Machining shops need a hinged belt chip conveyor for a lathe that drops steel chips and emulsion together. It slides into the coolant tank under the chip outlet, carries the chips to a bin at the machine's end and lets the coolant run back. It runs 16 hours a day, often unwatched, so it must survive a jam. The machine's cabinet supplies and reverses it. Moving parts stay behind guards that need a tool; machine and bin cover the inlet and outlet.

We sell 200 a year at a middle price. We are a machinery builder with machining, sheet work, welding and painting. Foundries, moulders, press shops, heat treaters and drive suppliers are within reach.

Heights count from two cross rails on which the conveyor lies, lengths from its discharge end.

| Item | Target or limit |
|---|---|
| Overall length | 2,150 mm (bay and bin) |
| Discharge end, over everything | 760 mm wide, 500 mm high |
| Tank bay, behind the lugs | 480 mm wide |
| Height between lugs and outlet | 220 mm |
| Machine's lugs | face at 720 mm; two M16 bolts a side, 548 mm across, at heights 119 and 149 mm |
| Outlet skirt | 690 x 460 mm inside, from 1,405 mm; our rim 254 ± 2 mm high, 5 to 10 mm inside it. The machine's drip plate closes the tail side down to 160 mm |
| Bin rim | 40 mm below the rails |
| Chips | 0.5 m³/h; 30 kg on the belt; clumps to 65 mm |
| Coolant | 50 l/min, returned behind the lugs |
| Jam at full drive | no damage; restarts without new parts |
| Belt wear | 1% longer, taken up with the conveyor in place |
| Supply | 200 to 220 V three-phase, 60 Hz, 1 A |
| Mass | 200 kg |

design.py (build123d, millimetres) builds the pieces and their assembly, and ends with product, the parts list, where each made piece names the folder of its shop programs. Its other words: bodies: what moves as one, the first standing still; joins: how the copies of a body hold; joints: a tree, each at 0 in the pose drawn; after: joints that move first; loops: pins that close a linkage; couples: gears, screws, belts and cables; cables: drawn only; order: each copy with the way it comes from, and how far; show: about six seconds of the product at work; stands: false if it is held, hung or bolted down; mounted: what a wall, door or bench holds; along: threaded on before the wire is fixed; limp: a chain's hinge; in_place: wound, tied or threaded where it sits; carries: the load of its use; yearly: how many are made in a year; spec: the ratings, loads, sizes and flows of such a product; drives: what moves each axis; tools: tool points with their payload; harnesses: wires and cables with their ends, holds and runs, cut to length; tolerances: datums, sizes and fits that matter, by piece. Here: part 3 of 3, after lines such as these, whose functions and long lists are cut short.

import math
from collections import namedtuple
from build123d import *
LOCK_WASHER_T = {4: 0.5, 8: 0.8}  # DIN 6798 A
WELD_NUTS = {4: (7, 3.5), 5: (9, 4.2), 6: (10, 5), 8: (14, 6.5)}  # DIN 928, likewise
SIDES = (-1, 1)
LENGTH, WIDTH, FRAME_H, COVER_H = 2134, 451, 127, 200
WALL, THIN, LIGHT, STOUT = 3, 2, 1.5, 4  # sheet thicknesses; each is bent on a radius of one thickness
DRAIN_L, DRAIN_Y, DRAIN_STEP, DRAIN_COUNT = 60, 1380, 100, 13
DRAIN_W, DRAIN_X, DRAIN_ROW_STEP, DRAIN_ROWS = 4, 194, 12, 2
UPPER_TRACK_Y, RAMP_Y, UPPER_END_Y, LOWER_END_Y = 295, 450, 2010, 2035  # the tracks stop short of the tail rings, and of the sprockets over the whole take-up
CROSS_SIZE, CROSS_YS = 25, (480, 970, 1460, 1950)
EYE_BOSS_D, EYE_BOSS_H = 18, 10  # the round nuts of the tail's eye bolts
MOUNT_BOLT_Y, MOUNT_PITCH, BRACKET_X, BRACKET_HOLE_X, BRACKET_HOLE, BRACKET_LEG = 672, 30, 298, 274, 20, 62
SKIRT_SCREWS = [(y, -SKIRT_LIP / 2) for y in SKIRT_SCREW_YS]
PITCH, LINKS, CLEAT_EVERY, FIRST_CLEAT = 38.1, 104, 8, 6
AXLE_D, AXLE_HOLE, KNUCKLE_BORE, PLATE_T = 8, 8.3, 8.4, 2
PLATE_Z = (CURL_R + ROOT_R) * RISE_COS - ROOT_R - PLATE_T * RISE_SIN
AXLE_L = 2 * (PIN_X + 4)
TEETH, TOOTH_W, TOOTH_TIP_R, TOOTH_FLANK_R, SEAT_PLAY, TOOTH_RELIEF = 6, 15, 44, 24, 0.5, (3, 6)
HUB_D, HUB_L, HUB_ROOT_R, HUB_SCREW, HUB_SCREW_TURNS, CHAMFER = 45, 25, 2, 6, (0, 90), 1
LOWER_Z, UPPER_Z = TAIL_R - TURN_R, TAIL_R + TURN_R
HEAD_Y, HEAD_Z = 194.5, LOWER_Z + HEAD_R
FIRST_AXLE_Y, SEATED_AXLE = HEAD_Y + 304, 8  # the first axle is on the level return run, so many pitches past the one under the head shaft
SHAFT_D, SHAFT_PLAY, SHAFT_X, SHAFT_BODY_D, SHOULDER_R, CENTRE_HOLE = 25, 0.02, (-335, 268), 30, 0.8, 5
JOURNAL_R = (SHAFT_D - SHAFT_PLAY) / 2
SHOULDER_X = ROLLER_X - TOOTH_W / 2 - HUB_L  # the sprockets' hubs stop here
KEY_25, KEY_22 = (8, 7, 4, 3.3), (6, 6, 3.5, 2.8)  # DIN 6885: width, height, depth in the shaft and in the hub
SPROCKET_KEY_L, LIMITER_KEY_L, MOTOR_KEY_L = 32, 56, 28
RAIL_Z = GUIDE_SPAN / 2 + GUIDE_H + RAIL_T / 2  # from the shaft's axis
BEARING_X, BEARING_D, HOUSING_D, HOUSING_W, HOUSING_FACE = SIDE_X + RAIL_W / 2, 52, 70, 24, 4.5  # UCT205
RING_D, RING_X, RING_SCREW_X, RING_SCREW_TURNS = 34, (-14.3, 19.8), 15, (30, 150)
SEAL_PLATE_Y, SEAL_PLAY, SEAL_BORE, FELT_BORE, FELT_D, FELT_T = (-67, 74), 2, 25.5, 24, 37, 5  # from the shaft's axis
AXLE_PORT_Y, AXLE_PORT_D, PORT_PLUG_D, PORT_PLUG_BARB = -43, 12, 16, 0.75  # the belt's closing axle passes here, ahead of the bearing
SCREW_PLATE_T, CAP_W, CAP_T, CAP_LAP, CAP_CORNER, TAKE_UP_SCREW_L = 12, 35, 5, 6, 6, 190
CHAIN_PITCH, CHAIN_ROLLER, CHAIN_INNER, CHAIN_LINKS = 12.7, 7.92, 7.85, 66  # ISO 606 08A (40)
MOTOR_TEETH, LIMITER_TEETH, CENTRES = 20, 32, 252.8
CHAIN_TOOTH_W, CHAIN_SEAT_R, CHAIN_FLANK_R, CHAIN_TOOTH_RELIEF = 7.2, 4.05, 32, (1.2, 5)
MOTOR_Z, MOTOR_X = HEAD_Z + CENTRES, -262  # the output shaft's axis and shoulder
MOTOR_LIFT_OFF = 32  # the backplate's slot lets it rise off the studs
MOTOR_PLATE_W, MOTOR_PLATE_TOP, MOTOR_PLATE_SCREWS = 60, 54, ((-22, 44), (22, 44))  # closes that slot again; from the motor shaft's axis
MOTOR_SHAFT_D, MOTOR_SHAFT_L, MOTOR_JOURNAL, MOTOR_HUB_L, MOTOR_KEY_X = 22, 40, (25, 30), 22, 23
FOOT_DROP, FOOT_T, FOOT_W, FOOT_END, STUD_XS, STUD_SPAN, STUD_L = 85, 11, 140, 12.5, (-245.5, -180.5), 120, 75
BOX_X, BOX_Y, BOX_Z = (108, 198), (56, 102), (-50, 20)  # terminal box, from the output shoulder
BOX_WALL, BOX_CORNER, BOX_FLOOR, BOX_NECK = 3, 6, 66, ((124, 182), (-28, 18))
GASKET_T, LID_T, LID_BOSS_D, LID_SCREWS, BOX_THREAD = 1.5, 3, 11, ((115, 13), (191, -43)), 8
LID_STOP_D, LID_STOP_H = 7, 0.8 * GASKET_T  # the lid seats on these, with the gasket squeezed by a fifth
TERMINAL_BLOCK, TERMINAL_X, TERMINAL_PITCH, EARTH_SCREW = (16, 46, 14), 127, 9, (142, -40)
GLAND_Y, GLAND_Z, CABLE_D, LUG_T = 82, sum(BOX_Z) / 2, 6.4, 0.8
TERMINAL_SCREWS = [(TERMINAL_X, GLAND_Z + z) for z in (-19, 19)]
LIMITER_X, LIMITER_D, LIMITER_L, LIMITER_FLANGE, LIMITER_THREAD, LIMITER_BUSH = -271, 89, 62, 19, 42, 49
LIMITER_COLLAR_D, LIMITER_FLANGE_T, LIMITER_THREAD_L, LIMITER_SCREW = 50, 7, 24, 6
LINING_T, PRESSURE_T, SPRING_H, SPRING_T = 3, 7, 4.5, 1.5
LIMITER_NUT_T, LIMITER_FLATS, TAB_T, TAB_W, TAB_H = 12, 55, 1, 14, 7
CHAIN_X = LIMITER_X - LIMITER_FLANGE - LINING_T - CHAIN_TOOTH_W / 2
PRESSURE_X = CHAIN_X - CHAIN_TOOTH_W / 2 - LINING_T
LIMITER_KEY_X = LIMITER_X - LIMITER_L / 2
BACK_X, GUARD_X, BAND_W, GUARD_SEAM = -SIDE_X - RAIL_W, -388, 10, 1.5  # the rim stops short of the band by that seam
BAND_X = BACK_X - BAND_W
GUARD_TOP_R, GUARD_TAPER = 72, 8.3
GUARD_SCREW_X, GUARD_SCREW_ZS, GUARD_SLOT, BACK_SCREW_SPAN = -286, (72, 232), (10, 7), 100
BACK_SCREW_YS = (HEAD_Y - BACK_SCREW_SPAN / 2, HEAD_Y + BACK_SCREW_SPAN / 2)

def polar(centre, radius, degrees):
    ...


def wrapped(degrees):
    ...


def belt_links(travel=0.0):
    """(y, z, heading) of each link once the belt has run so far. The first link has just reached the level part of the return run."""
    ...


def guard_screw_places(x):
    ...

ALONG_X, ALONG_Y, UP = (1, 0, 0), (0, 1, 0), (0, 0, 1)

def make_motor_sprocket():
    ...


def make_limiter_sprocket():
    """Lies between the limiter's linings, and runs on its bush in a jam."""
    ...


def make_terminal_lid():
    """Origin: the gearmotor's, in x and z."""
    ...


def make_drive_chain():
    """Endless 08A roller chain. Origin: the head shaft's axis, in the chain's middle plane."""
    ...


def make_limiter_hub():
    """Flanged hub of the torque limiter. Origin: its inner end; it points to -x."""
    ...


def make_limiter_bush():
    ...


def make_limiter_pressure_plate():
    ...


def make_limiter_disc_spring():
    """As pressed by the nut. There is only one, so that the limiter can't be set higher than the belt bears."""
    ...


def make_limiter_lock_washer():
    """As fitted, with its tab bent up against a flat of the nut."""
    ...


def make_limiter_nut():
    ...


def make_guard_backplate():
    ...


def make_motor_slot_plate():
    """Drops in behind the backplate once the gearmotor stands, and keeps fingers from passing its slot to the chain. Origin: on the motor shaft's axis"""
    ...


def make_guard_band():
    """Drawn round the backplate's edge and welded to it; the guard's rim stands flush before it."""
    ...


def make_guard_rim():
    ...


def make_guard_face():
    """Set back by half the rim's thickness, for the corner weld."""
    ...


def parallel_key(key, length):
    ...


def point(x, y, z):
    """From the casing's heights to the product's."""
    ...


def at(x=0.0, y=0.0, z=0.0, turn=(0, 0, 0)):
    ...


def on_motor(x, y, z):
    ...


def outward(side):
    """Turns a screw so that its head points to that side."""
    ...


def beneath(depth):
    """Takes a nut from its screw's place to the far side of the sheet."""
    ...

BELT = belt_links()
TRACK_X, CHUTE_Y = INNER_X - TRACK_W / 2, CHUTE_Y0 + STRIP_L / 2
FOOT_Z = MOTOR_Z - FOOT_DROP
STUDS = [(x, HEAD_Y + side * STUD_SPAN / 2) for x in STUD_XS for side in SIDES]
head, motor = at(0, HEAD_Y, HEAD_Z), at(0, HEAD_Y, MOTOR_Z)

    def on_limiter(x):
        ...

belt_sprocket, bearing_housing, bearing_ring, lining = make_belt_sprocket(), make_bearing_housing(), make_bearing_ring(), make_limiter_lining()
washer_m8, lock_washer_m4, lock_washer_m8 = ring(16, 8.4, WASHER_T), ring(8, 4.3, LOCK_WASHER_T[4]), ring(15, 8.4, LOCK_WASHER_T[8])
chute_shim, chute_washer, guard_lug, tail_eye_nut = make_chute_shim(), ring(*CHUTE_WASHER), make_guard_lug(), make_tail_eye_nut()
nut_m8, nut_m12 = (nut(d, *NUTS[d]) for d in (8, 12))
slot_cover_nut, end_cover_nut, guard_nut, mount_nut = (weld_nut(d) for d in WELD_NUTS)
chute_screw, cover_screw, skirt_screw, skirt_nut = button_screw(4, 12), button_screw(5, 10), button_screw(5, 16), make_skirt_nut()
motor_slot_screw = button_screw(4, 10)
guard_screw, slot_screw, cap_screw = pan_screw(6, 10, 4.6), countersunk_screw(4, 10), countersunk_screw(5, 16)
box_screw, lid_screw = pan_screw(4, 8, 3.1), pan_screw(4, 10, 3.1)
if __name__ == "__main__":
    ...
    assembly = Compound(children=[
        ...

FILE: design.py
        Location(on_motor(0, BOX_Y[1] + LID_STOP_H, 0)) * make_terminal_lid(),  # Terminal lid-1
        *[Location(on_motor(x, BOX_Y[1] + LID_STOP_H + LID_T, z), (-90, 0, 0)) * lid_screw for x, z in LID_SCREWS],  # Terminal lid screw
        *[at(x, y, FOOT_Z, (180, 0, 0)) * nut_m8 for x, y in STUDS],  # Jack nut
        *[at(x, y, FOOT_Z + FOOT_T) * lock_washer_m8 for x, y in STUDS],  # Foot washer
        *[at(x, y, FOOT_Z + FOOT_T + LOCK_WASHER_T[8]) * nut_m8 for x, y in STUDS],  # Foot nut
        motor * Pos(MOTOR_X - MOTOR_KEY_X, 0, MOTOR_SHAFT_D / 2 - KEY_22[2]) * parallel_key(KEY_22, MOTOR_KEY_L),  # Motor key-1
        motor * Pos(CHAIN_X, 0, 0) * make_motor_sprocket(),  # Motor sprocket-1
        head * Pos(LIMITER_KEY_X, 0, SHAFT_D / 2 - KEY_25[2]) * parallel_key(KEY_25, LIMITER_KEY_L),  # Limiter key-1
        head * Pos(LIMITER_X, 0, 0) * make_limiter_hub(),  # Limiter hub-1
        on_limiter(LIMITER_X - LIMITER_FLANGE) * make_limiter_bush(),  # Limiter bush-1
        *[on_limiter(x) * lining for x in (LIMITER_X - LIMITER_FLANGE, PRESSURE_X + LINING_T)],  # Limiter lining
        head * Pos(CHAIN_X, 0, 0) * make_limiter_sprocket(),  # Limiter sprocket-1
        on_limiter(PRESSURE_X) * make_limiter_pressure_plate(),  # Limiter pressure plate-1
        on_limiter(PRESSURE_X - PRESSURE_T) * make_limiter_disc_spring(),  # Limiter disc spring-1
        on_limiter(PRESSURE_X - PRESSURE_T - SPRING_H) * make_limiter_lock_washer(),  # Limiter lock washer-1
        on_limiter(PRESSURE_X - PRESSURE_T - SPRING_H - TAB_T) * make_limiter_nut(),  # Limiter nut-1
        head * Pos(CHAIN_X, 0, 0) * make_drive_chain(),  # Drive chain-1
        head * Pos(BACK_X - WALL, 0, 0) * make_guard_backplate(),  # Guard backplate-1
        motor * Pos(BACK_X + LIGHT / 2, 0, 0) * make_motor_slot_plate(),  # Motor slot plate-1
        *[motor * Location((BACK_X + LIGHT, y, z), outward(1)) * slot_cover_nut for y, z in MOTOR_PLATE_SCREWS],  # Motor slot nut
        *[motor * Location((BACK_X - WALL, y, z), outward(-1)) * motor_slot_screw for y, z in MOTOR_PLATE_SCREWS],  # Motor slot screw
        head * Pos(BAND_X, 0, 0) * make_guard_band(),  # Guard band-1
        *[head * place * Pos(0, 0, -THIN) * guard_lug for place in guard_screw_places(GUARD_SCREW_X)],  # Guard lug
        *[at(BACK_X - WALL, y, HEAD_Z + k * RAIL_Z, outward(-1)) * cover_screw for y in BACK_SCREW_YS for k in SIDES],  # Backplate screw
        head * Pos(GUARD_X + LIGHT, 0, 0) * make_guard_rim(),  # Guard rim-1
        head * Pos(GUARD_X, 0, 0) * make_guard_face(),  # Guard face-1
        *[head * place * guard_screw for place in guard_screw_places(GUARD_SCREW_X)],  # Guard screw
        *[head * place * beneath(2 * THIN) * guard_nut for place in guard_screw_places(GUARD_SCREW_X)],  # Guard nut
    ])


# ---- The product
WHITE, BLACK = "#dfe1e3 paint", "#38393c paint"
GEARMOTOR = "helical gear motor 200 V three-phase 100 W 200:1, foot mounted, shaft 22"
TAKE_UP_UNIT = "take-up ball bearing unit UCT205"
LIMITER = "friction torque limiter 89 mm, single spring, 20 to 74 N m, bore 25"
SLIP_TORQUE = 65  # N m


def made(finish, *names, material="mild steel S235"):
    return {name: {"folder": name.lower().replace(" ", "_").replace("-", "_"), "material": material, "finish": finish} for name in names}


def bought(what, *names, **more):
    return {name: {"bought": what, **more} for name in names}


def thread(d, pitch, start, end, male=False):
    return {"male": male, "d": d, "pitch": pitch, "from": list(start), "to": list(end)}


def bought_weld_nut(d, name, finish):
    pitch = {4: 0.7, 5: 0.8, 6: 1, 8: 1.25}[d]
    return bought(f"square weld nut DIN 928 M{d}", name, material="steel", finish=finish, threads=[thread(d, pitch, (0, 0, 0), (0, 0, WELD_NUTS[d][1]))])


def bore_tolerance(hub_end, bore):
    """A hubbed sprocket is located by the end of its hub and by its ground bore."""
    wall = [hub_end / 2, 0, -bore / 2]
    return {"general": "ISO 2768-mK", "datums": [[hub_end, 0, -(bore + HUB_D) / 4], wall], "features": [{"at": wall, "size": "H7", "ra": 0.8}]}


def copies(name, numbers):
    return [f"{name}-{n}" for n in (range(1, numbers + 1) if isinstance(numbers, int) else numbers)]


def put(names, way=None, travel=30):
    step = {"put": [names] if isinstance(names, str) else names}
    return {**step, "from": list(way), "travel": travel} if way else step


def from_both_sides(name, each=1, travel=30, inside=False):
    """The left side's copies, then the right side's."""
    return [put(copies(name, range(k * each + 1, (k + 1) * each + 1)), (-s if inside else s, 0, 0), travel) for k, s in enumerate(SIDES)]


def link_body(k):
    body = [f"Hinge plate-{k + 1}", f"Wing left-{k + 1}", f"Wing right-{k + 1}", *copies("Side link", (k + 1, LINKS + k + 1))]
    if k % CLEAT_EVERY == FIRST_CLEAT:
        body.append(f"Cleat-{k // CLEAT_EVERY + 1}")
    if k % 2 == 0:
        body += copies("Axle", (k + 1, k + 2))
        for name in ("Roller", "Axle washer", "Split pin"):
            body += copies(name, (k + 1, k + 2, LINKS + k + 1, LINKS + k + 2))
    return body


# The belt's hinges branch both ways from the first link, and the loop closes on the upper run: (axle, link that carries, link that moves).
CLOSING_AXLE = LINKS // 2
HINGES = [(k, k - 1, k) for k in range(1, CLOSING_AXLE)] + [((k + 1) % LINKS, (k + 1) % LINKS, k) for k in range(LINKS - 1, CLOSING_AXLE - 1, -1)]
HEAD_SPEED, SHOW_STEP, SHOW_TURN = 32, 5, 200  # degrees a second, and degrees
FEED = TEETH * PITCH / 360  # of the belt, for a degree of the head shaft


def hinge_range(k, moves):
    """From the fold as drawn. The wings allow 110 degrees inward and 15 outward."""
    drawn = wrapped(BELT[k][2] - BELT[k - 1][2])
    return sorted(round((end - drawn) * (1 if moves == k else -1), 1) for end in (-110, 15))


def show_step(turn):
    swing = [now[2] - drawn[2] for now, drawn in zip(belt_links(turn * FEED), BELT)]
    folds = {f"hinge {k + 1}": round(wrapped(swing[moves] - swing[on]), 5) + 0.0 for k, on, moves in HINGES}
    return {"move": {"head shaft": turn, **folds}, "seconds": SHOW_STEP / HEAD_SPEED, "steady": True}


def belt_steps():
    """Plates and wings are meshed, the axles pushed through, and the chains built on their ends."""
    def meshed(name, ks, number=lambda k: k + 1):
        ways = {}
        for k in ks:
            ways.setdefault(round(BELT[k][2], 1) % 360, []).append(number(k))
        return [put(copies(name, numbers), (0, *polar((0, 0), 1, way + 90)), 40) for way, numbers in ways.items()]

    even, odd, every = range(0, LINKS, 2), range(1, LINKS, 2), range(LINKS)
    steps = [put(copies("Hinge plate", [k + 1 for k in even])), *meshed("Cleat", range(FIRST_CLEAT, LINKS, CLEAT_EVERY), lambda k: k // CLEAT_EVERY + 1)]
    steps += meshed("Hinge plate", odd)
    for name, side in (("Wing left", -1), ("Wing right", 1)):
        steps += [put(copies(name, [k + 1 for k in odd]), (side, 0, 0)), *meshed(name, even)]
    steps.append(put(copies("Axle", LINKS), ALONG_X, AXLE_L))
    for name, ks in (("Roller", every), ("Side link", odd), ("Side link", even), ("Axle washer", every)):
        steps += [put(copies(name, [n * LINKS + k + 1 for k in ks]), (side, 0, 0), 35) for n, side in enumerate(SIDES)]
    return [*steps, {"put": copies("Split pin", 2 * LINKS), "in_place": "opened"}]


LEFT, RIGHT, FRONT, BEHIND, BELOW = (-1, 0, 0), ALONG_X, (0, -1, 0), ALONG_Y, (0, 0, -1)
FRAMES = {1: "Side frame left-1", 2: "Side frame right-1"}
RAILS = [*copies("Guard rail", 2), *copies("Take-up rail", 2)]
CHUTE_SIDES = ("Chute side left-1", "Chute side right-1")
WELDS = [  # MIG: seams that hold coolant run through, the others are stitched; weld nuts are projection welded
    *((f"Hinge plate-{k + 1}", f"Cleat-{k // CLEAT_EVERY + 1}") for k in range(FIRST_CLEAT, LINKS, CLEAT_EVERY)),
    *(("Guard band-1", other) for other in ("Guard backplate-1", *copies("Guard lug", 4))), ("Guard rim-1", "Guard face-1"),
    *((sheet, f"{name} nut-{k + 1}") for k in range(4) for sheet, name in (
        ("Hood-1", "End cover"), (f"Guard lug-{k + 1}", "Guard"), (f"Slot cover-{k // 2 + 1}", "Slot cover"), (f"Mount block-{k // 2 + 1}", "Mount"))),
    *((f"{a}-{n}", f"{b}-{n}") for n in FRAMES for a, b in (
        ("Tail cover", "Tail bush"), ("Tail bush", "Bush stay"), ("Upper track", "Bush stay"), ("Slot cover", "Sprocket shroud"))),
    *((frame, other) for n, frame in FRAMES.items() for other in (
        "Bottom pan-1", "Tail wall-1", "Top cover-1", "Hood-1", *copies("Cross member", len(CROSS_YS)),
        *(f"{name}-{n}" for name in ("Upper track", "Lower track", "Tail cover", "Chute strip", "Mount block", "Tail eye nut")))),
    *(("Top cover-1", f"Mount block-{n}") for n in FRAMES),
    *(("Motor slot plate-1", f"Motor slot nut-{n}") for n in FRAMES),
    ("Tail wall-1", "Bottom pan-1"), ("Tail wall-1", "Tail stop-1"), ("Tail wall-1", "Tail liner-1"),
    *(("Hood-1", other) for other in ("Top cover-1", "Bottom pan-1", *RAILS, *(f"{name}-{n}" for name in ("Upper track", "Lower track", "Stud bar", "Head eye nut") for n in FRAMES))),
    *((rail, other) for k, rail in enumerate(RAILS) for other in (f"Guide bar-{k + 1}", f"Screw plate-{k // 2 + 1}")),
    *(("Shelf post-1", other) for other in ("Hood-1", "Guard rail-2", "Stud bar-1")),
    *((f"Stud bar-{k // 2 + 1}", f"Motor stud-{k + 1}") for k in range(len(STUDS))),
    *((side, other) for side in CHUTE_SIDES for other in ("Chute cross plate-1", "Chute apron-1")),
]
LOADED_LINK = 51  # in the middle of the infeed
CORES = [("U", "red", 0.65, "motor.1"), ("V", "white", 0.65, "motor.2"), ("W", "black", 0.65, "motor.3"), ("PE", "green-yellow", 0, "earth.1")]

product = {
    "name": "Hinged belt chip conveyor",
    "yearly": 200,
    "pieces": {
        **made(BLACK, "Bottom pan", "Side frame left", "Side frame right", "Tail wall", "Tail liner", "Upper track", "Lower track", "Cross member", "Tail cover", "Bush stay", "Tail stop",
               "Chute strip", "Chute shim", "Chute side left", "Chute side right", "Chute cross plate", "Chute apron", "Slot cover", "Sprocket shroud", "Seal plate", "Skirt strip"),
        **made(BLACK, "Tail bush", material="structural steel S355"),
        **made(WHITE, "Top cover", "Hood", "Stud bar", "Shelf post", "Guard rail", "Take-up rail", "Guide bar", "Screw plate", "Take-up cap", "Take-up cover",
               "Mount block", "Mount bracket", "End cover", "Guard backplate", "Guard band", "Guard lug", "Guard rim", "Guard face", "Motor slot plate"),
        **made("black rubber", "Skirt", material="rubber NBR"),
        **made("steel", "Hinge plate", "Wing left", "Wing right", material="steel DC01"),
        **made("steel", "Cleat", material="steel S700MC"),
        **made("steel", "Axle", material="alloy steel 42CrMo4"),
        **made("steel", "Head shaft", material="steel C45"),
        **made("blackened steel", "Side link", "Belt sprocket", "Motor sprocket", "Limiter sprocket", material="steel C45"),
        **made("blackened steel", "Roller", "Tail ring", material="case-hardening steel 16MnCr5"),
        **bought(GEARMOTOR, "Gearmotor case", material="aluminium", finish=WHITE, grams=7000, threads=[
            thread(16, 1.5, (BOX_X[1], GLAND_Y, GLAND_Z), (BOX_X[1] - BOX_THREAD, GLAND_Y, GLAND_Z)),
            *(thread(4, 0.7, (x, y, z), (x, y - BOX_THREAD, z)) for y, holes in ((BOX_Y[1], LID_SCREWS), (BOX_FLOOR, (EARTH_SCREW, *TERMINAL_SCREWS))) for x, z in holes)]),

        # Lid, gasket, terminal block and their screws come with the gearmotor; they are listed one by one
        **bought("terminal box lid 90 x 70", "Terminal lid", material="aluminium", finish=WHITE),
        **bought("terminal box gasket 90 x 70", "Terminal gasket", material="rubber NBR", finish="black rubber"),
        **bought("terminal block, 3 poles, 400 V 10 A", "Terminal block", material="PA6", finish="black plastic"),
        **bought(GEARMOTOR, "Gearmotor shaft", material="steel", finish="steel", grams=230),
        **bought(TAKE_UP_UNIT, "Bearing housing", material="cast iron", finish=WHITE, grams=760),
        **bought(TAKE_UP_UNIT, "Bearing ring", material="steel", finish="steel", grams=110,
                 threads=[thread(6, 1, *((RING_SCREW_X, *polar((0, 0), d / 2, 90 + turn)) for d in (RING_D, SHAFT_D))) for turn in RING_SCREW_TURNS]),
        **bought(f"felt washer {FELT_BORE} x {FELT_D} x {FELT_T}, oiled", "Felt ring", material="felt", finish="grey felt"),
        **bought(f"blind grommet for a hole of {AXLE_PORT_D} in sheet of {LIGHT}", "Port plug", material="rubber NBR", finish="black rubber"),
        **bought(LIMITER, "Limiter hub", material="steel", finish="blackened steel", threads=[
            thread(LIMITER_THREAD, 1.5, (-LIMITER_L, 0, 0), (LIMITER_THREAD_L - LIMITER_L, 0, 0), male=True),
            thread(HUB_SCREW, 1, (-LIMITER_SCREW, 0, LIMITER_COLLAR_D / 2), (-LIMITER_SCREW, 0, SHAFT_D / 2 + KEY_25[3]))]),
        **bought(LIMITER, "Limiter nut", material="steel", finish="blackened steel", threads=[thread(LIMITER_THREAD, 1.5, (0, 0, 0), (0, 0, LIMITER_NUT_T))]),
        **bought(LIMITER, "Limiter pressure plate", "Limiter disc spring", "Limiter lock washer", material="steel", finish="blackened steel"),
        **bought(LIMITER, "Limiter lining", material="phenolic laminate", finish="#6b4a2b plastic"),
        **bought(LIMITER, "Limiter bush", material="sintered bronze", finish="bronze"),
        **bought(f"roller chain ISO 606 08A, {CHAIN_LINKS} links", "Drive chain", material="steel", finish="blackened steel"),
        **bought("serrated lock washer DIN 6798 A 4.3", "Earth lock washer", material="steel", finish="zinc steel"),
        **bought("serrated lock washer DIN 6798 A 8.4", "Foot washer", "Mount washer", material="steel", finish="zinc steel"),
        **bought("heavy washer DIN 7349, 4.3 x 12 x 1.6", "Chute washer", material="steel", finish="blackened steel"),
        **bought("extra large washer ISO 7094, 9 x 28 x 3", "Tail washer", material="steel", finish="zinc steel"),
        **bought("split pin ISO 1234 1.6 x 14", "Split pin", material="steel", finish="zinc steel"),
        **bought(f"parallel key DIN 6885 A 8 x 7 x {SPROCKET_KEY_L}", "Sprocket key", material="steel", finish="steel"),
        **bought(f"parallel key DIN 6885 A 8 x 7 x {LIMITER_KEY_L}", "Limiter key", material="steel", finish="steel"),
        **bought(f"parallel key DIN 6885 A 6 x 6 x {MOTOR_KEY_L}", "Motor key", material="steel", finish="steel"),
        **bought("lifting eye bolt M12", "Head eye bolt", material="steel", finish=WHITE, threads=[thread(12, 1.75, (0, 0, 0), (0, 0, -22), male=True)]),
        **bought("lifting eye bolt M10", "Tail eye bolt", material="steel", finish="blackened steel", threads=[thread(10, 1.5, (0, 0, 0), (0, 0, -18), male=True)]),
        **bought(f"ROD M8x{STUD_L}", "Motor stud", finish="steel"),
        **bought(f"ISO4017 M12x{TAKE_UP_SCREW_L}", "Take-up screw"),
        **bought("ISO4017 M8x16", "Mount bolt", "Tail bolt"),
        **bought("ISO4032 M8", "Jack nut", "Foot nut"),
        **bought_weld_nut(4, "Slot cover nut", BLACK),  # these seven kinds are welded on bare, and painted with their weldments
        **bought_weld_nut(5, "End cover nut", WHITE),
        **bought_weld_nut(6, "Guard nut", WHITE),
        **bought_weld_nut(8, "Mount nut", WHITE),
        **bought_weld_nut(4, "Motor slot nut", WHITE),
        **bought(f"round weld nut M10, {EYE_BOSS_D} x {EYE_BOSS_H}", "Tail eye nut", material="steel", finish=BLACK, threads=[thread(10, 1.5, (0, 0, 0), (0, 0, EYE_BOSS_H))]),
        **bought("ISO4032 M12", "Head eye nut", finish=WHITE),
        **bought("ISO4032 M12", "Take-up lock nut"),
        **bought("ISO7040 M5", "Skirt nut"),
        **bought("ISO7089 M8", "Axle washer"),
        **bought("ISO7380 M4x12", "Chute screw"),
        **bought("ISO7380 M4x10", "Motor slot screw"),
        **bought("ISO7380 M5x10", "End cover screw", "Take-up cover screw", "Backplate screw"),
        **bought("ISO7380 M5x16", "Skirt screw"),
        **bought("ISO7045 M4x8", "Terminal block screw", "Earth screw"),
        **bought("ISO7045 M4x10", "Terminal lid screw"),
        **bought("ISO7045 M6x10", "Guard screw"),
        **bought("ISO10642 M4x10", "Slot cover screw", finish=WHITE),
        **bought("ISO10642 M5x16", "Cap screw", finish=WHITE),
        **bought("ISO4026 M6x6", "Hub set screw", "Bearing set screw"),
        **bought("GLAND M16", "Cable gland"),
    },
    "bodies": {
        "casing": ["Bottom pan-1"],
        "head shaft": ["Head shaft-1", *copies("Sprocket key", 2), *copies("Belt sprocket", 2), *copies("Hub set screw", (1, 2, 3, 4, 7)),
                       *copies("Felt ring", 2), *copies("Bearing ring", 2), *copies("Bearing set screw", 4), *copies("Limiter lining", 2),
                       *(f"Limiter {name}-1" for name in ("key", "hub", "bush", "sprocket", "pressure plate", "disc spring", "lock washer", "nut"))],
        "motor shaft": ["Gearmotor shaft-1", "Motor key-1", "Motor sprocket-1", *copies("Hub set screw", (5, 6))],
        **{f"link {k + 1}": link_body(k) for k in range(LINKS)},
    },
    "joins": [*([a, b, "weld"] for a, b in WELDS), *([f"Port plug-{n}", f"Seal plate-{n}", "snap"] for n in FRAMES)],
    # Take-up (TAKE_UP) and motor height (MOTOR_LIFT) are set with a spanner and locked by nuts; belt and chain stand taut, so these have no joints
    "joints": [
        {"name": "head shaft", "type": "hinge", "on": "casing", "moves": "head shaft", "at": point(0, HEAD_Y, HEAD_Z), "axis": ALONG_X},
        {"name": "motor shaft", "type": "hinge", "on": "casing", "moves": "motor shaft", "at": point(MOTOR_X, HEAD_Y, MOTOR_Z), "axis": ALONG_X},
        # The belt runs without end, either way; this slide is only its first link's way along the level part of the lower tracks
        {"name": "belt", "type": "slide", "on": "casing", "moves": "link 1", "at": point(0, *BELT[0][:2]), "axis": ALONG_Y, "range": [0, LOWER_END_Y - FIRST_AXLE_Y]},
        *({"name": f"hinge {k + 1}", "type": "hinge", "on": f"link {on + 1}", "moves": f"link {moves + 1}", "at": point(0, *BELT[k][:2]), "axis": ALONG_X,
           "range": hinge_range(k, moves), "limp": True} for k, on, moves in HINGES),
    ],
    "loops": [{"between": [f"link {CLOSING_AXLE}", f"link {CLOSING_AXLE + 1}"], "at": point(0, *BELT[CLOSING_AXLE][:2]), "axis": ALONG_X}],
    "couples": [
        {"follows": "motor shaft", "drive": "head shaft", "ratio": LIMITER_TEETH / MOTOR_TEETH, "between": ["Motor sprocket-1", "Limiter sprocket-1"], "belt": "Drive chain-1"},
        # Both sprockets pull, on each roller in its turn, and the feed swings about this mean with every tooth
        {"follows": "belt", "drive": "head shaft", "ratio": FEED, "between": [f"Roller-{SEATED_AXLE + 1}", "Belt sprocket-1"]},
    ],
    # 85 N m at the gearmotor through 20:32, less the chain's loss, gives 130 N m, which would bend the belt in a jam.
    # The limiter passes only SLIP_TORQUE, 1.4 times the most that running needs. That is 1.7 to 2 kN at the belt, which cleat and axles bear;
    # the plate under the cleat may take a set until it is stiffened.
    "drives": [{"joint": "head shaft", "by": ["Gearmotor case-1", "Gearmotor shaft-1"], "rated": SLIP_TORQUE, "peak": SLIP_TORQUE, "speed": HEAD_SPEED, "brake": False}],
    "tools": [{"on": f"Hinge plate-{LOADED_LINK + 1}", "at": point(0, BELT[LOADED_LINK][0] + PITCH / 2, UPPER_Z + PLATE_Z + PLATE_T / 2), "payload_kg": 30}],
    "carries": [{"on": copies("Hinge plate", range(LOADED_LINK - 6, LOADED_LINK + 8)), "newtons": 300}],
    # Supply: 200 to 220 V three-phase, 0.65 A, from the machine tool's cabinet, which has the breaker, the reversing
    # contactors, the overload relay (0.7 A) and the emergency stop. Its only load is the gearmotor, by one 4 x 0.75 mm2 cable.
    # A slipping limiter loads the motor to only 50%, so the cabinet needs a load relay too, on the motor's true power: after 2 s over
    # 55 N m at the head shaft (it runs on 16 to 45) this drops the contactor, and gives the machine tool its conveyor alarm
    # The leads from the terminal block to the windings come with the gearmotor, and are left out
    # The earth core has a screw of its own; serrated washers on the motor's foot and on the brackets cut the paint, and bond the casing.
    "harnesses": [{
        "name": "Motor supply", "after": "Cable gland-1",
        "ends": {
            "supply": {"by": "open", "at": on_motor(BOX_X[1] + 62, GLAND_Y + 8, GLAND_Z + 60), "out": BELOW},
            "jacket": {"by": "strip", "at": on_motor(BOX_X[1] - 14, GLAND_Y, GLAND_Z), "along": LEFT},
            "motor": {"on": "Terminal block-1", "by": "ferrule", "at": on_motor(TERMINAL_X + TERMINAL_BLOCK[0] / 2, BOX_FLOOR + TERMINAL_BLOCK[2] / 2, GLAND_Z),
                      "out": RIGHT, "row": UP, "pitch": TERMINAL_PITCH},
            "earth": {"on": "Earth screw-1", "by": "ring M4", "at": on_motor(EARTH_SCREW[0], BOX_FLOOR, EARTH_SCREW[1]), "out": RIGHT, "row": BEHIND},
        },
        "holds": {"gland": {"by": "Cable gland-1", "at": on_motor(BOX_X[1] + 12, GLAND_Y, GLAND_Z), "along": LEFT}},
        "runs": [["supply", 90, "gland", 26, "jacket"], ["jacket", 49, "motor"], ["jacket", 52, "earth"]],
        "cables": [{"kind": "4x0.75 cable", "d": CABLE_D, "from": "supply", "to": "jacket",
                    "cores": [[net, str(pin), str(pin), colour, amps] for pin, (net, colour, amps, _) in enumerate(CORES, 1)]}],
        "wires": [[net, f"jacket.{pin}", end, f"0.75 mm2 {colour}", amps] for pin, (net, colour, amps, end) in enumerate(CORES, 1)],
    }],
    # Set screws, tail bolts, and the screws of covers and guard that have no lock washer or lock nut, go in with medium thread lock.
    "order": [
        *({"group": group, "steps": [
            put(FRAMES[n]), put(f"Tail cover-{n}", (s, 0, 0)), put(f"Tail bush-{n}", (-s, 0, 0), 60), put(f"Lower track-{n}", (-s, 0, 0), 60),
            put(f"Upper track-{n}", (-s, 0, 0), 60), put(f"Bush stay-{n}", (-s, 0, 0)), put(f"Tail eye nut-{n}", UP)]}
          for group, n, s in (("left side", 1, -1), ("right side", 2, 1))),
        *({"group": group, "steps": [put(RAILS[2 * n - 2:2 * n]), put(copies("Guide bar", (2 * n - 1, 2 * n)), RIGHT, 40), put(f"Screw plate-{n}", BEHIND)]}
          for group, n in (("left take-up frame", 1), ("right take-up frame", 2))),
        {"group": "hood", "steps": [
            put("Hood-1"), put(["Stud bar-2", *copies("Head eye nut", 2)], BELOW, 220), *from_both_sides("End cover nut", 2, inside=True),
            put("@left take-up frame", LEFT), put("@right take-up frame", RIGHT), put("Shelf post-1", LEFT), put("Stud bar-1", LEFT), put(copies("Motor stud", 4), UP)]},
        put("Bottom pan-1"), put("@left side", LEFT), put(copies("Cross member", len(CROSS_YS)), RIGHT, 450), put("@right side", RIGHT, 60),
        {"group": "tail", "steps": [put("Tail wall-1"), put("Tail liner-1", FRONT, 100)]},
        put("@tail", BEHIND, 100), put("Tail stop-1", UP), put("@hood", UP, 150), put("Top cover-1", UP, 80), put(copies("Chute strip", 2), UP, 80),
        *(step for n, s in zip(FRAMES, SIDES) for step in (
            {"group": f"mount block {n}", "steps": [put(f"Mount block-{n}"), put(copies("Mount nut", (2 * n - 1, 2 * n)), (-s, 0, 0))]}, put(f"@mount block {n}", (s, 0, 0)))),
        # The casing is painted; then the tail rings go in through the infeed.
        *({"put": [f"Tail {name}-{n}"], "path": [[-60 * s, 0, 0], [0, -60, 0], [0, 0, 150]]} for n, s in zip(FRAMES, SIDES) for name in ("ring", "washer", "bolt")),
        {"group": "head shaft", "steps": [
            put("Head shaft-1"), put(copies("Sprocket key", 2), UP), *from_both_sides("Belt sprocket", travel=190),
            put(copies("Hub set screw", (1, 3)), UP), put("Hub set screw-2", FRONT), put("Hub set screw-4", BEHIND),
            *from_both_sides("Seal plate", travel=120), *from_both_sides("Port plug"), *from_both_sides("Felt ring", travel=120),
            *(put([f"Bearing housing-{n}", f"Bearing ring-{n}"], (s, 0, 0), 120) for n, s in zip(FRAMES, SIDES)),
            *(put(f"Bearing set screw-{2 * n + k + 1}", (0, *polar((0, 0), 1, s * (90 + turn)))) for n, s in enumerate(SIDES) for k, turn in enumerate(RING_SCREW_TURNS))]},
        put("@head shaft", FRONT, 270),
        *(step for n in FRAMES for step in (
            {"group": f"take-up screw {n}", "steps": [put(f"Take-up screw-{n}"), put(f"Take-up lock nut-{n}", FRONT, 145)]}, put(f"@take-up screw {n}", BEHIND, 140))),
        put(copies("Take-up cap", 2), FRONT), put(copies("Cap screw", 4), FRONT),
        # The belt is built open, and fed in under the turning sprockets, along the lower tracks, round the tail and back. With the take-up run
        # right back, its last axle goes in through the far seal plate's port, which is plugged again; here it is built as the closed loop
        {"group": "belt", "steps": belt_steps()}, {"put": ["@belt"], "in_place": "threaded"},
        put("Take-up cover-1", RIGHT), put(copies("Take-up cover screw", (1, 2)), BELOW), put(copies("Take-up cover screw", (3, 4)), UP),
        *(step for n, s in zip(FRAMES, SIDES) for step in (
            {"group": f"slot cover {n}", "steps": [put(f"Slot cover-{n}"), put([f"Sprocket shroud-{n}", *copies("Slot cover nut", (2 * n - 1, 2 * n))], (-s, 0, 0))]},
            {"put": [f"@slot cover {n}"], "path": [[0, -95, 0], [0, 0, 28], [0, -375, 0]]})),
        *from_both_sides("Slot cover screw", 2),
        *from_both_sides("Skirt"), *from_both_sides("Skirt strip"), *from_both_sides("Skirt screw", len(SKIRT_SCREWS)),
        *from_both_sides("Skirt nut", len(SKIRT_SCREWS), 12, inside=True),
        {"group": "guard lugs", "steps": [put(copies("Guard lug", 4)), put(copies("Guard nut", 4), RIGHT)]},
        {"group": "backplate", "steps": [put("Guard backplate-1"), put("Guard band-1", LEFT), put("@guard lugs", LEFT)]},
        put("@backplate", LEFT, 80), put(copies("Backplate screw", 4), LEFT),
        {"group": "limiter", "steps": [put("Limiter hub-1"), put("Hub set screw-7", UP, 40), *(
            put(f"Limiter {name}", LEFT, 50) for name in ("bush-1", "lining-1", "sprocket-1", "lining-2", "pressure plate-1", "disc spring-1", "lock washer-1", "nut-1"))]},
        put("Limiter key-1", UP, 10), put("@limiter", LEFT, 70),
        # The gearmotor's shaft goes in at the top of the backplate's slot, and it is lowered onto its studs; it is changed so, with the slot's plate taken out and the limiter left on.
        put(copies("Jack nut", 4), UP, 40), {"put": ["Gearmotor case-1", "Gearmotor shaft-1"], "path": [[0, 0, MOTOR_LIFT_OFF], [60, 0, 0], [0, 0, 150]]},
        *({"put": copies(name, (n, n + 2)), "path": [[0, 0, 18], [0, 60 * s, 0]]} for name in ("Foot washer", "Foot nut") for n, s in zip(FRAMES, SIDES)),
        {"group": "motor slot plate", "steps": [put("Motor slot plate-1"), put(copies("Motor slot nut", 2), RIGHT)]},
        put("@motor slot plate", UP, 110), put(copies("Motor slot screw", 2), LEFT),
        put(["Terminal block-1", "Earth lock washer-1"], BEHIND, 50), put([*copies("Terminal block screw", 2), "Earth screw-1"], BEHIND, 60), put("Cable gland-1", RIGHT),
        put("Terminal gasket-1", BEHIND), put("Terminal lid-1", BEHIND), put(copies("Terminal lid screw", 2), BEHIND),
        {"group": "motor sprocket", "steps": [put("Motor sprocket-1"), put("Hub set screw-5", UP), put("Hub set screw-6", FRONT)]},
        put("Motor key-1", UP, 10), put("@motor sprocket", LEFT, 40),
        {"put": ["Drive chain-1"], "in_place": "wound"},
        {"group": "guard", "steps": [put("Guard rim-1"), put("Guard face-1", LEFT)]}, put("@guard", LEFT, 80),
        *(put(copies("Guard screw", (2 * n + 1, 2 * n + 2)), (0, *polar((0, 0), 1, 90 - s * (90 - GUARD_TAPER)))) for n, s in enumerate(SIDES)),
        put("End cover-1", FRONT), *from_both_sides("End cover screw", 2),
        {"group": "chute", "steps": [put(CHUTE_SIDES[0]), put(["Chute cross plate-1", "Chute apron-1"], RIGHT, 60), put(CHUTE_SIDES[1], RIGHT, 60)]},
        put("@chute", UP, 90), put(copies("Chute shim", 2), UP, 110),
        *from_both_sides("Chute washer", 3, 12, inside=True), *from_both_sides("Chute screw", 3, 12, inside=True),
        *from_both_sides("Mount bracket"), *from_both_sides("Mount washer", 2), *from_both_sides("Mount bolt", 2),
        put([*copies("Head eye bolt", 2), *copies("Tail eye bolt", 2)], UP),
    ],
    "show": [show_step(turn) for turn in range(SHOW_STEP, SHOW_TURN + 1, SHOW_STEP)],
    "tolerances": {
        "Head shaft": {"general": "ISO 2768-mK", "datums": [[SHOULDER_X, SHAFT_BODY_D / 2 - 1, 0], [BEARING_X, JOURNAL_R, 0]],
                       "features": [{"at": [side * BEARING_X, JOURNAL_R, 0], "size": "h7", "position": 0.2, "ra": 1.6} for side in SIDES]},  # the bearings align themselves
        "Belt sprocket": bore_tolerance(TOOTH_W / 2 + HUB_L, SHAFT_D),
        "Motor sprocket": bore_tolerance(CHAIN_TOOTH_W / 2 + MOTOR_HUB_L, MOTOR_SHAFT_D),
    },
    "stands": False,
    # The side frames lie on two cross rails over the machine tool's coolant tank, which leaves their drains free.
    "mounted": list(FRAMES.values()),
    "spec": {
        "size": [BRACKET_X - GUARD_X, LENGTH, 450],
        "grams": 180000,
        "volts": 200,
        "watts": 100,
        "loads": [{"joint": "head shaft", "newton_metres": 120}],  # shaft, keys and chain also bear the breaking free of linings that have stuck
        "mates": [["Head shaft-1", "keyed shaft 25"], ["Belt sprocket-1", "keyed hub 25"], ["Motor sprocket-1", "keyed hub 22"]],
        "work": [{"drive": "head shaft", "by": "motor", "out": "belt", "travel": TEETH * PITCH, "newtons": 300, "rated": 1000 * SLIP_TORQUE}],  # one turn, with its load of chips
        "flows": [{"of": "coolant", "in": point(0, CHUTE_Y, FRAME_H - 10), "out": point(DRAIN_X + DRAIN_ROW_STEP / 2, DRAIN_Y, WALL + 2)}],  # by its weight, through belt and drains
    },
}
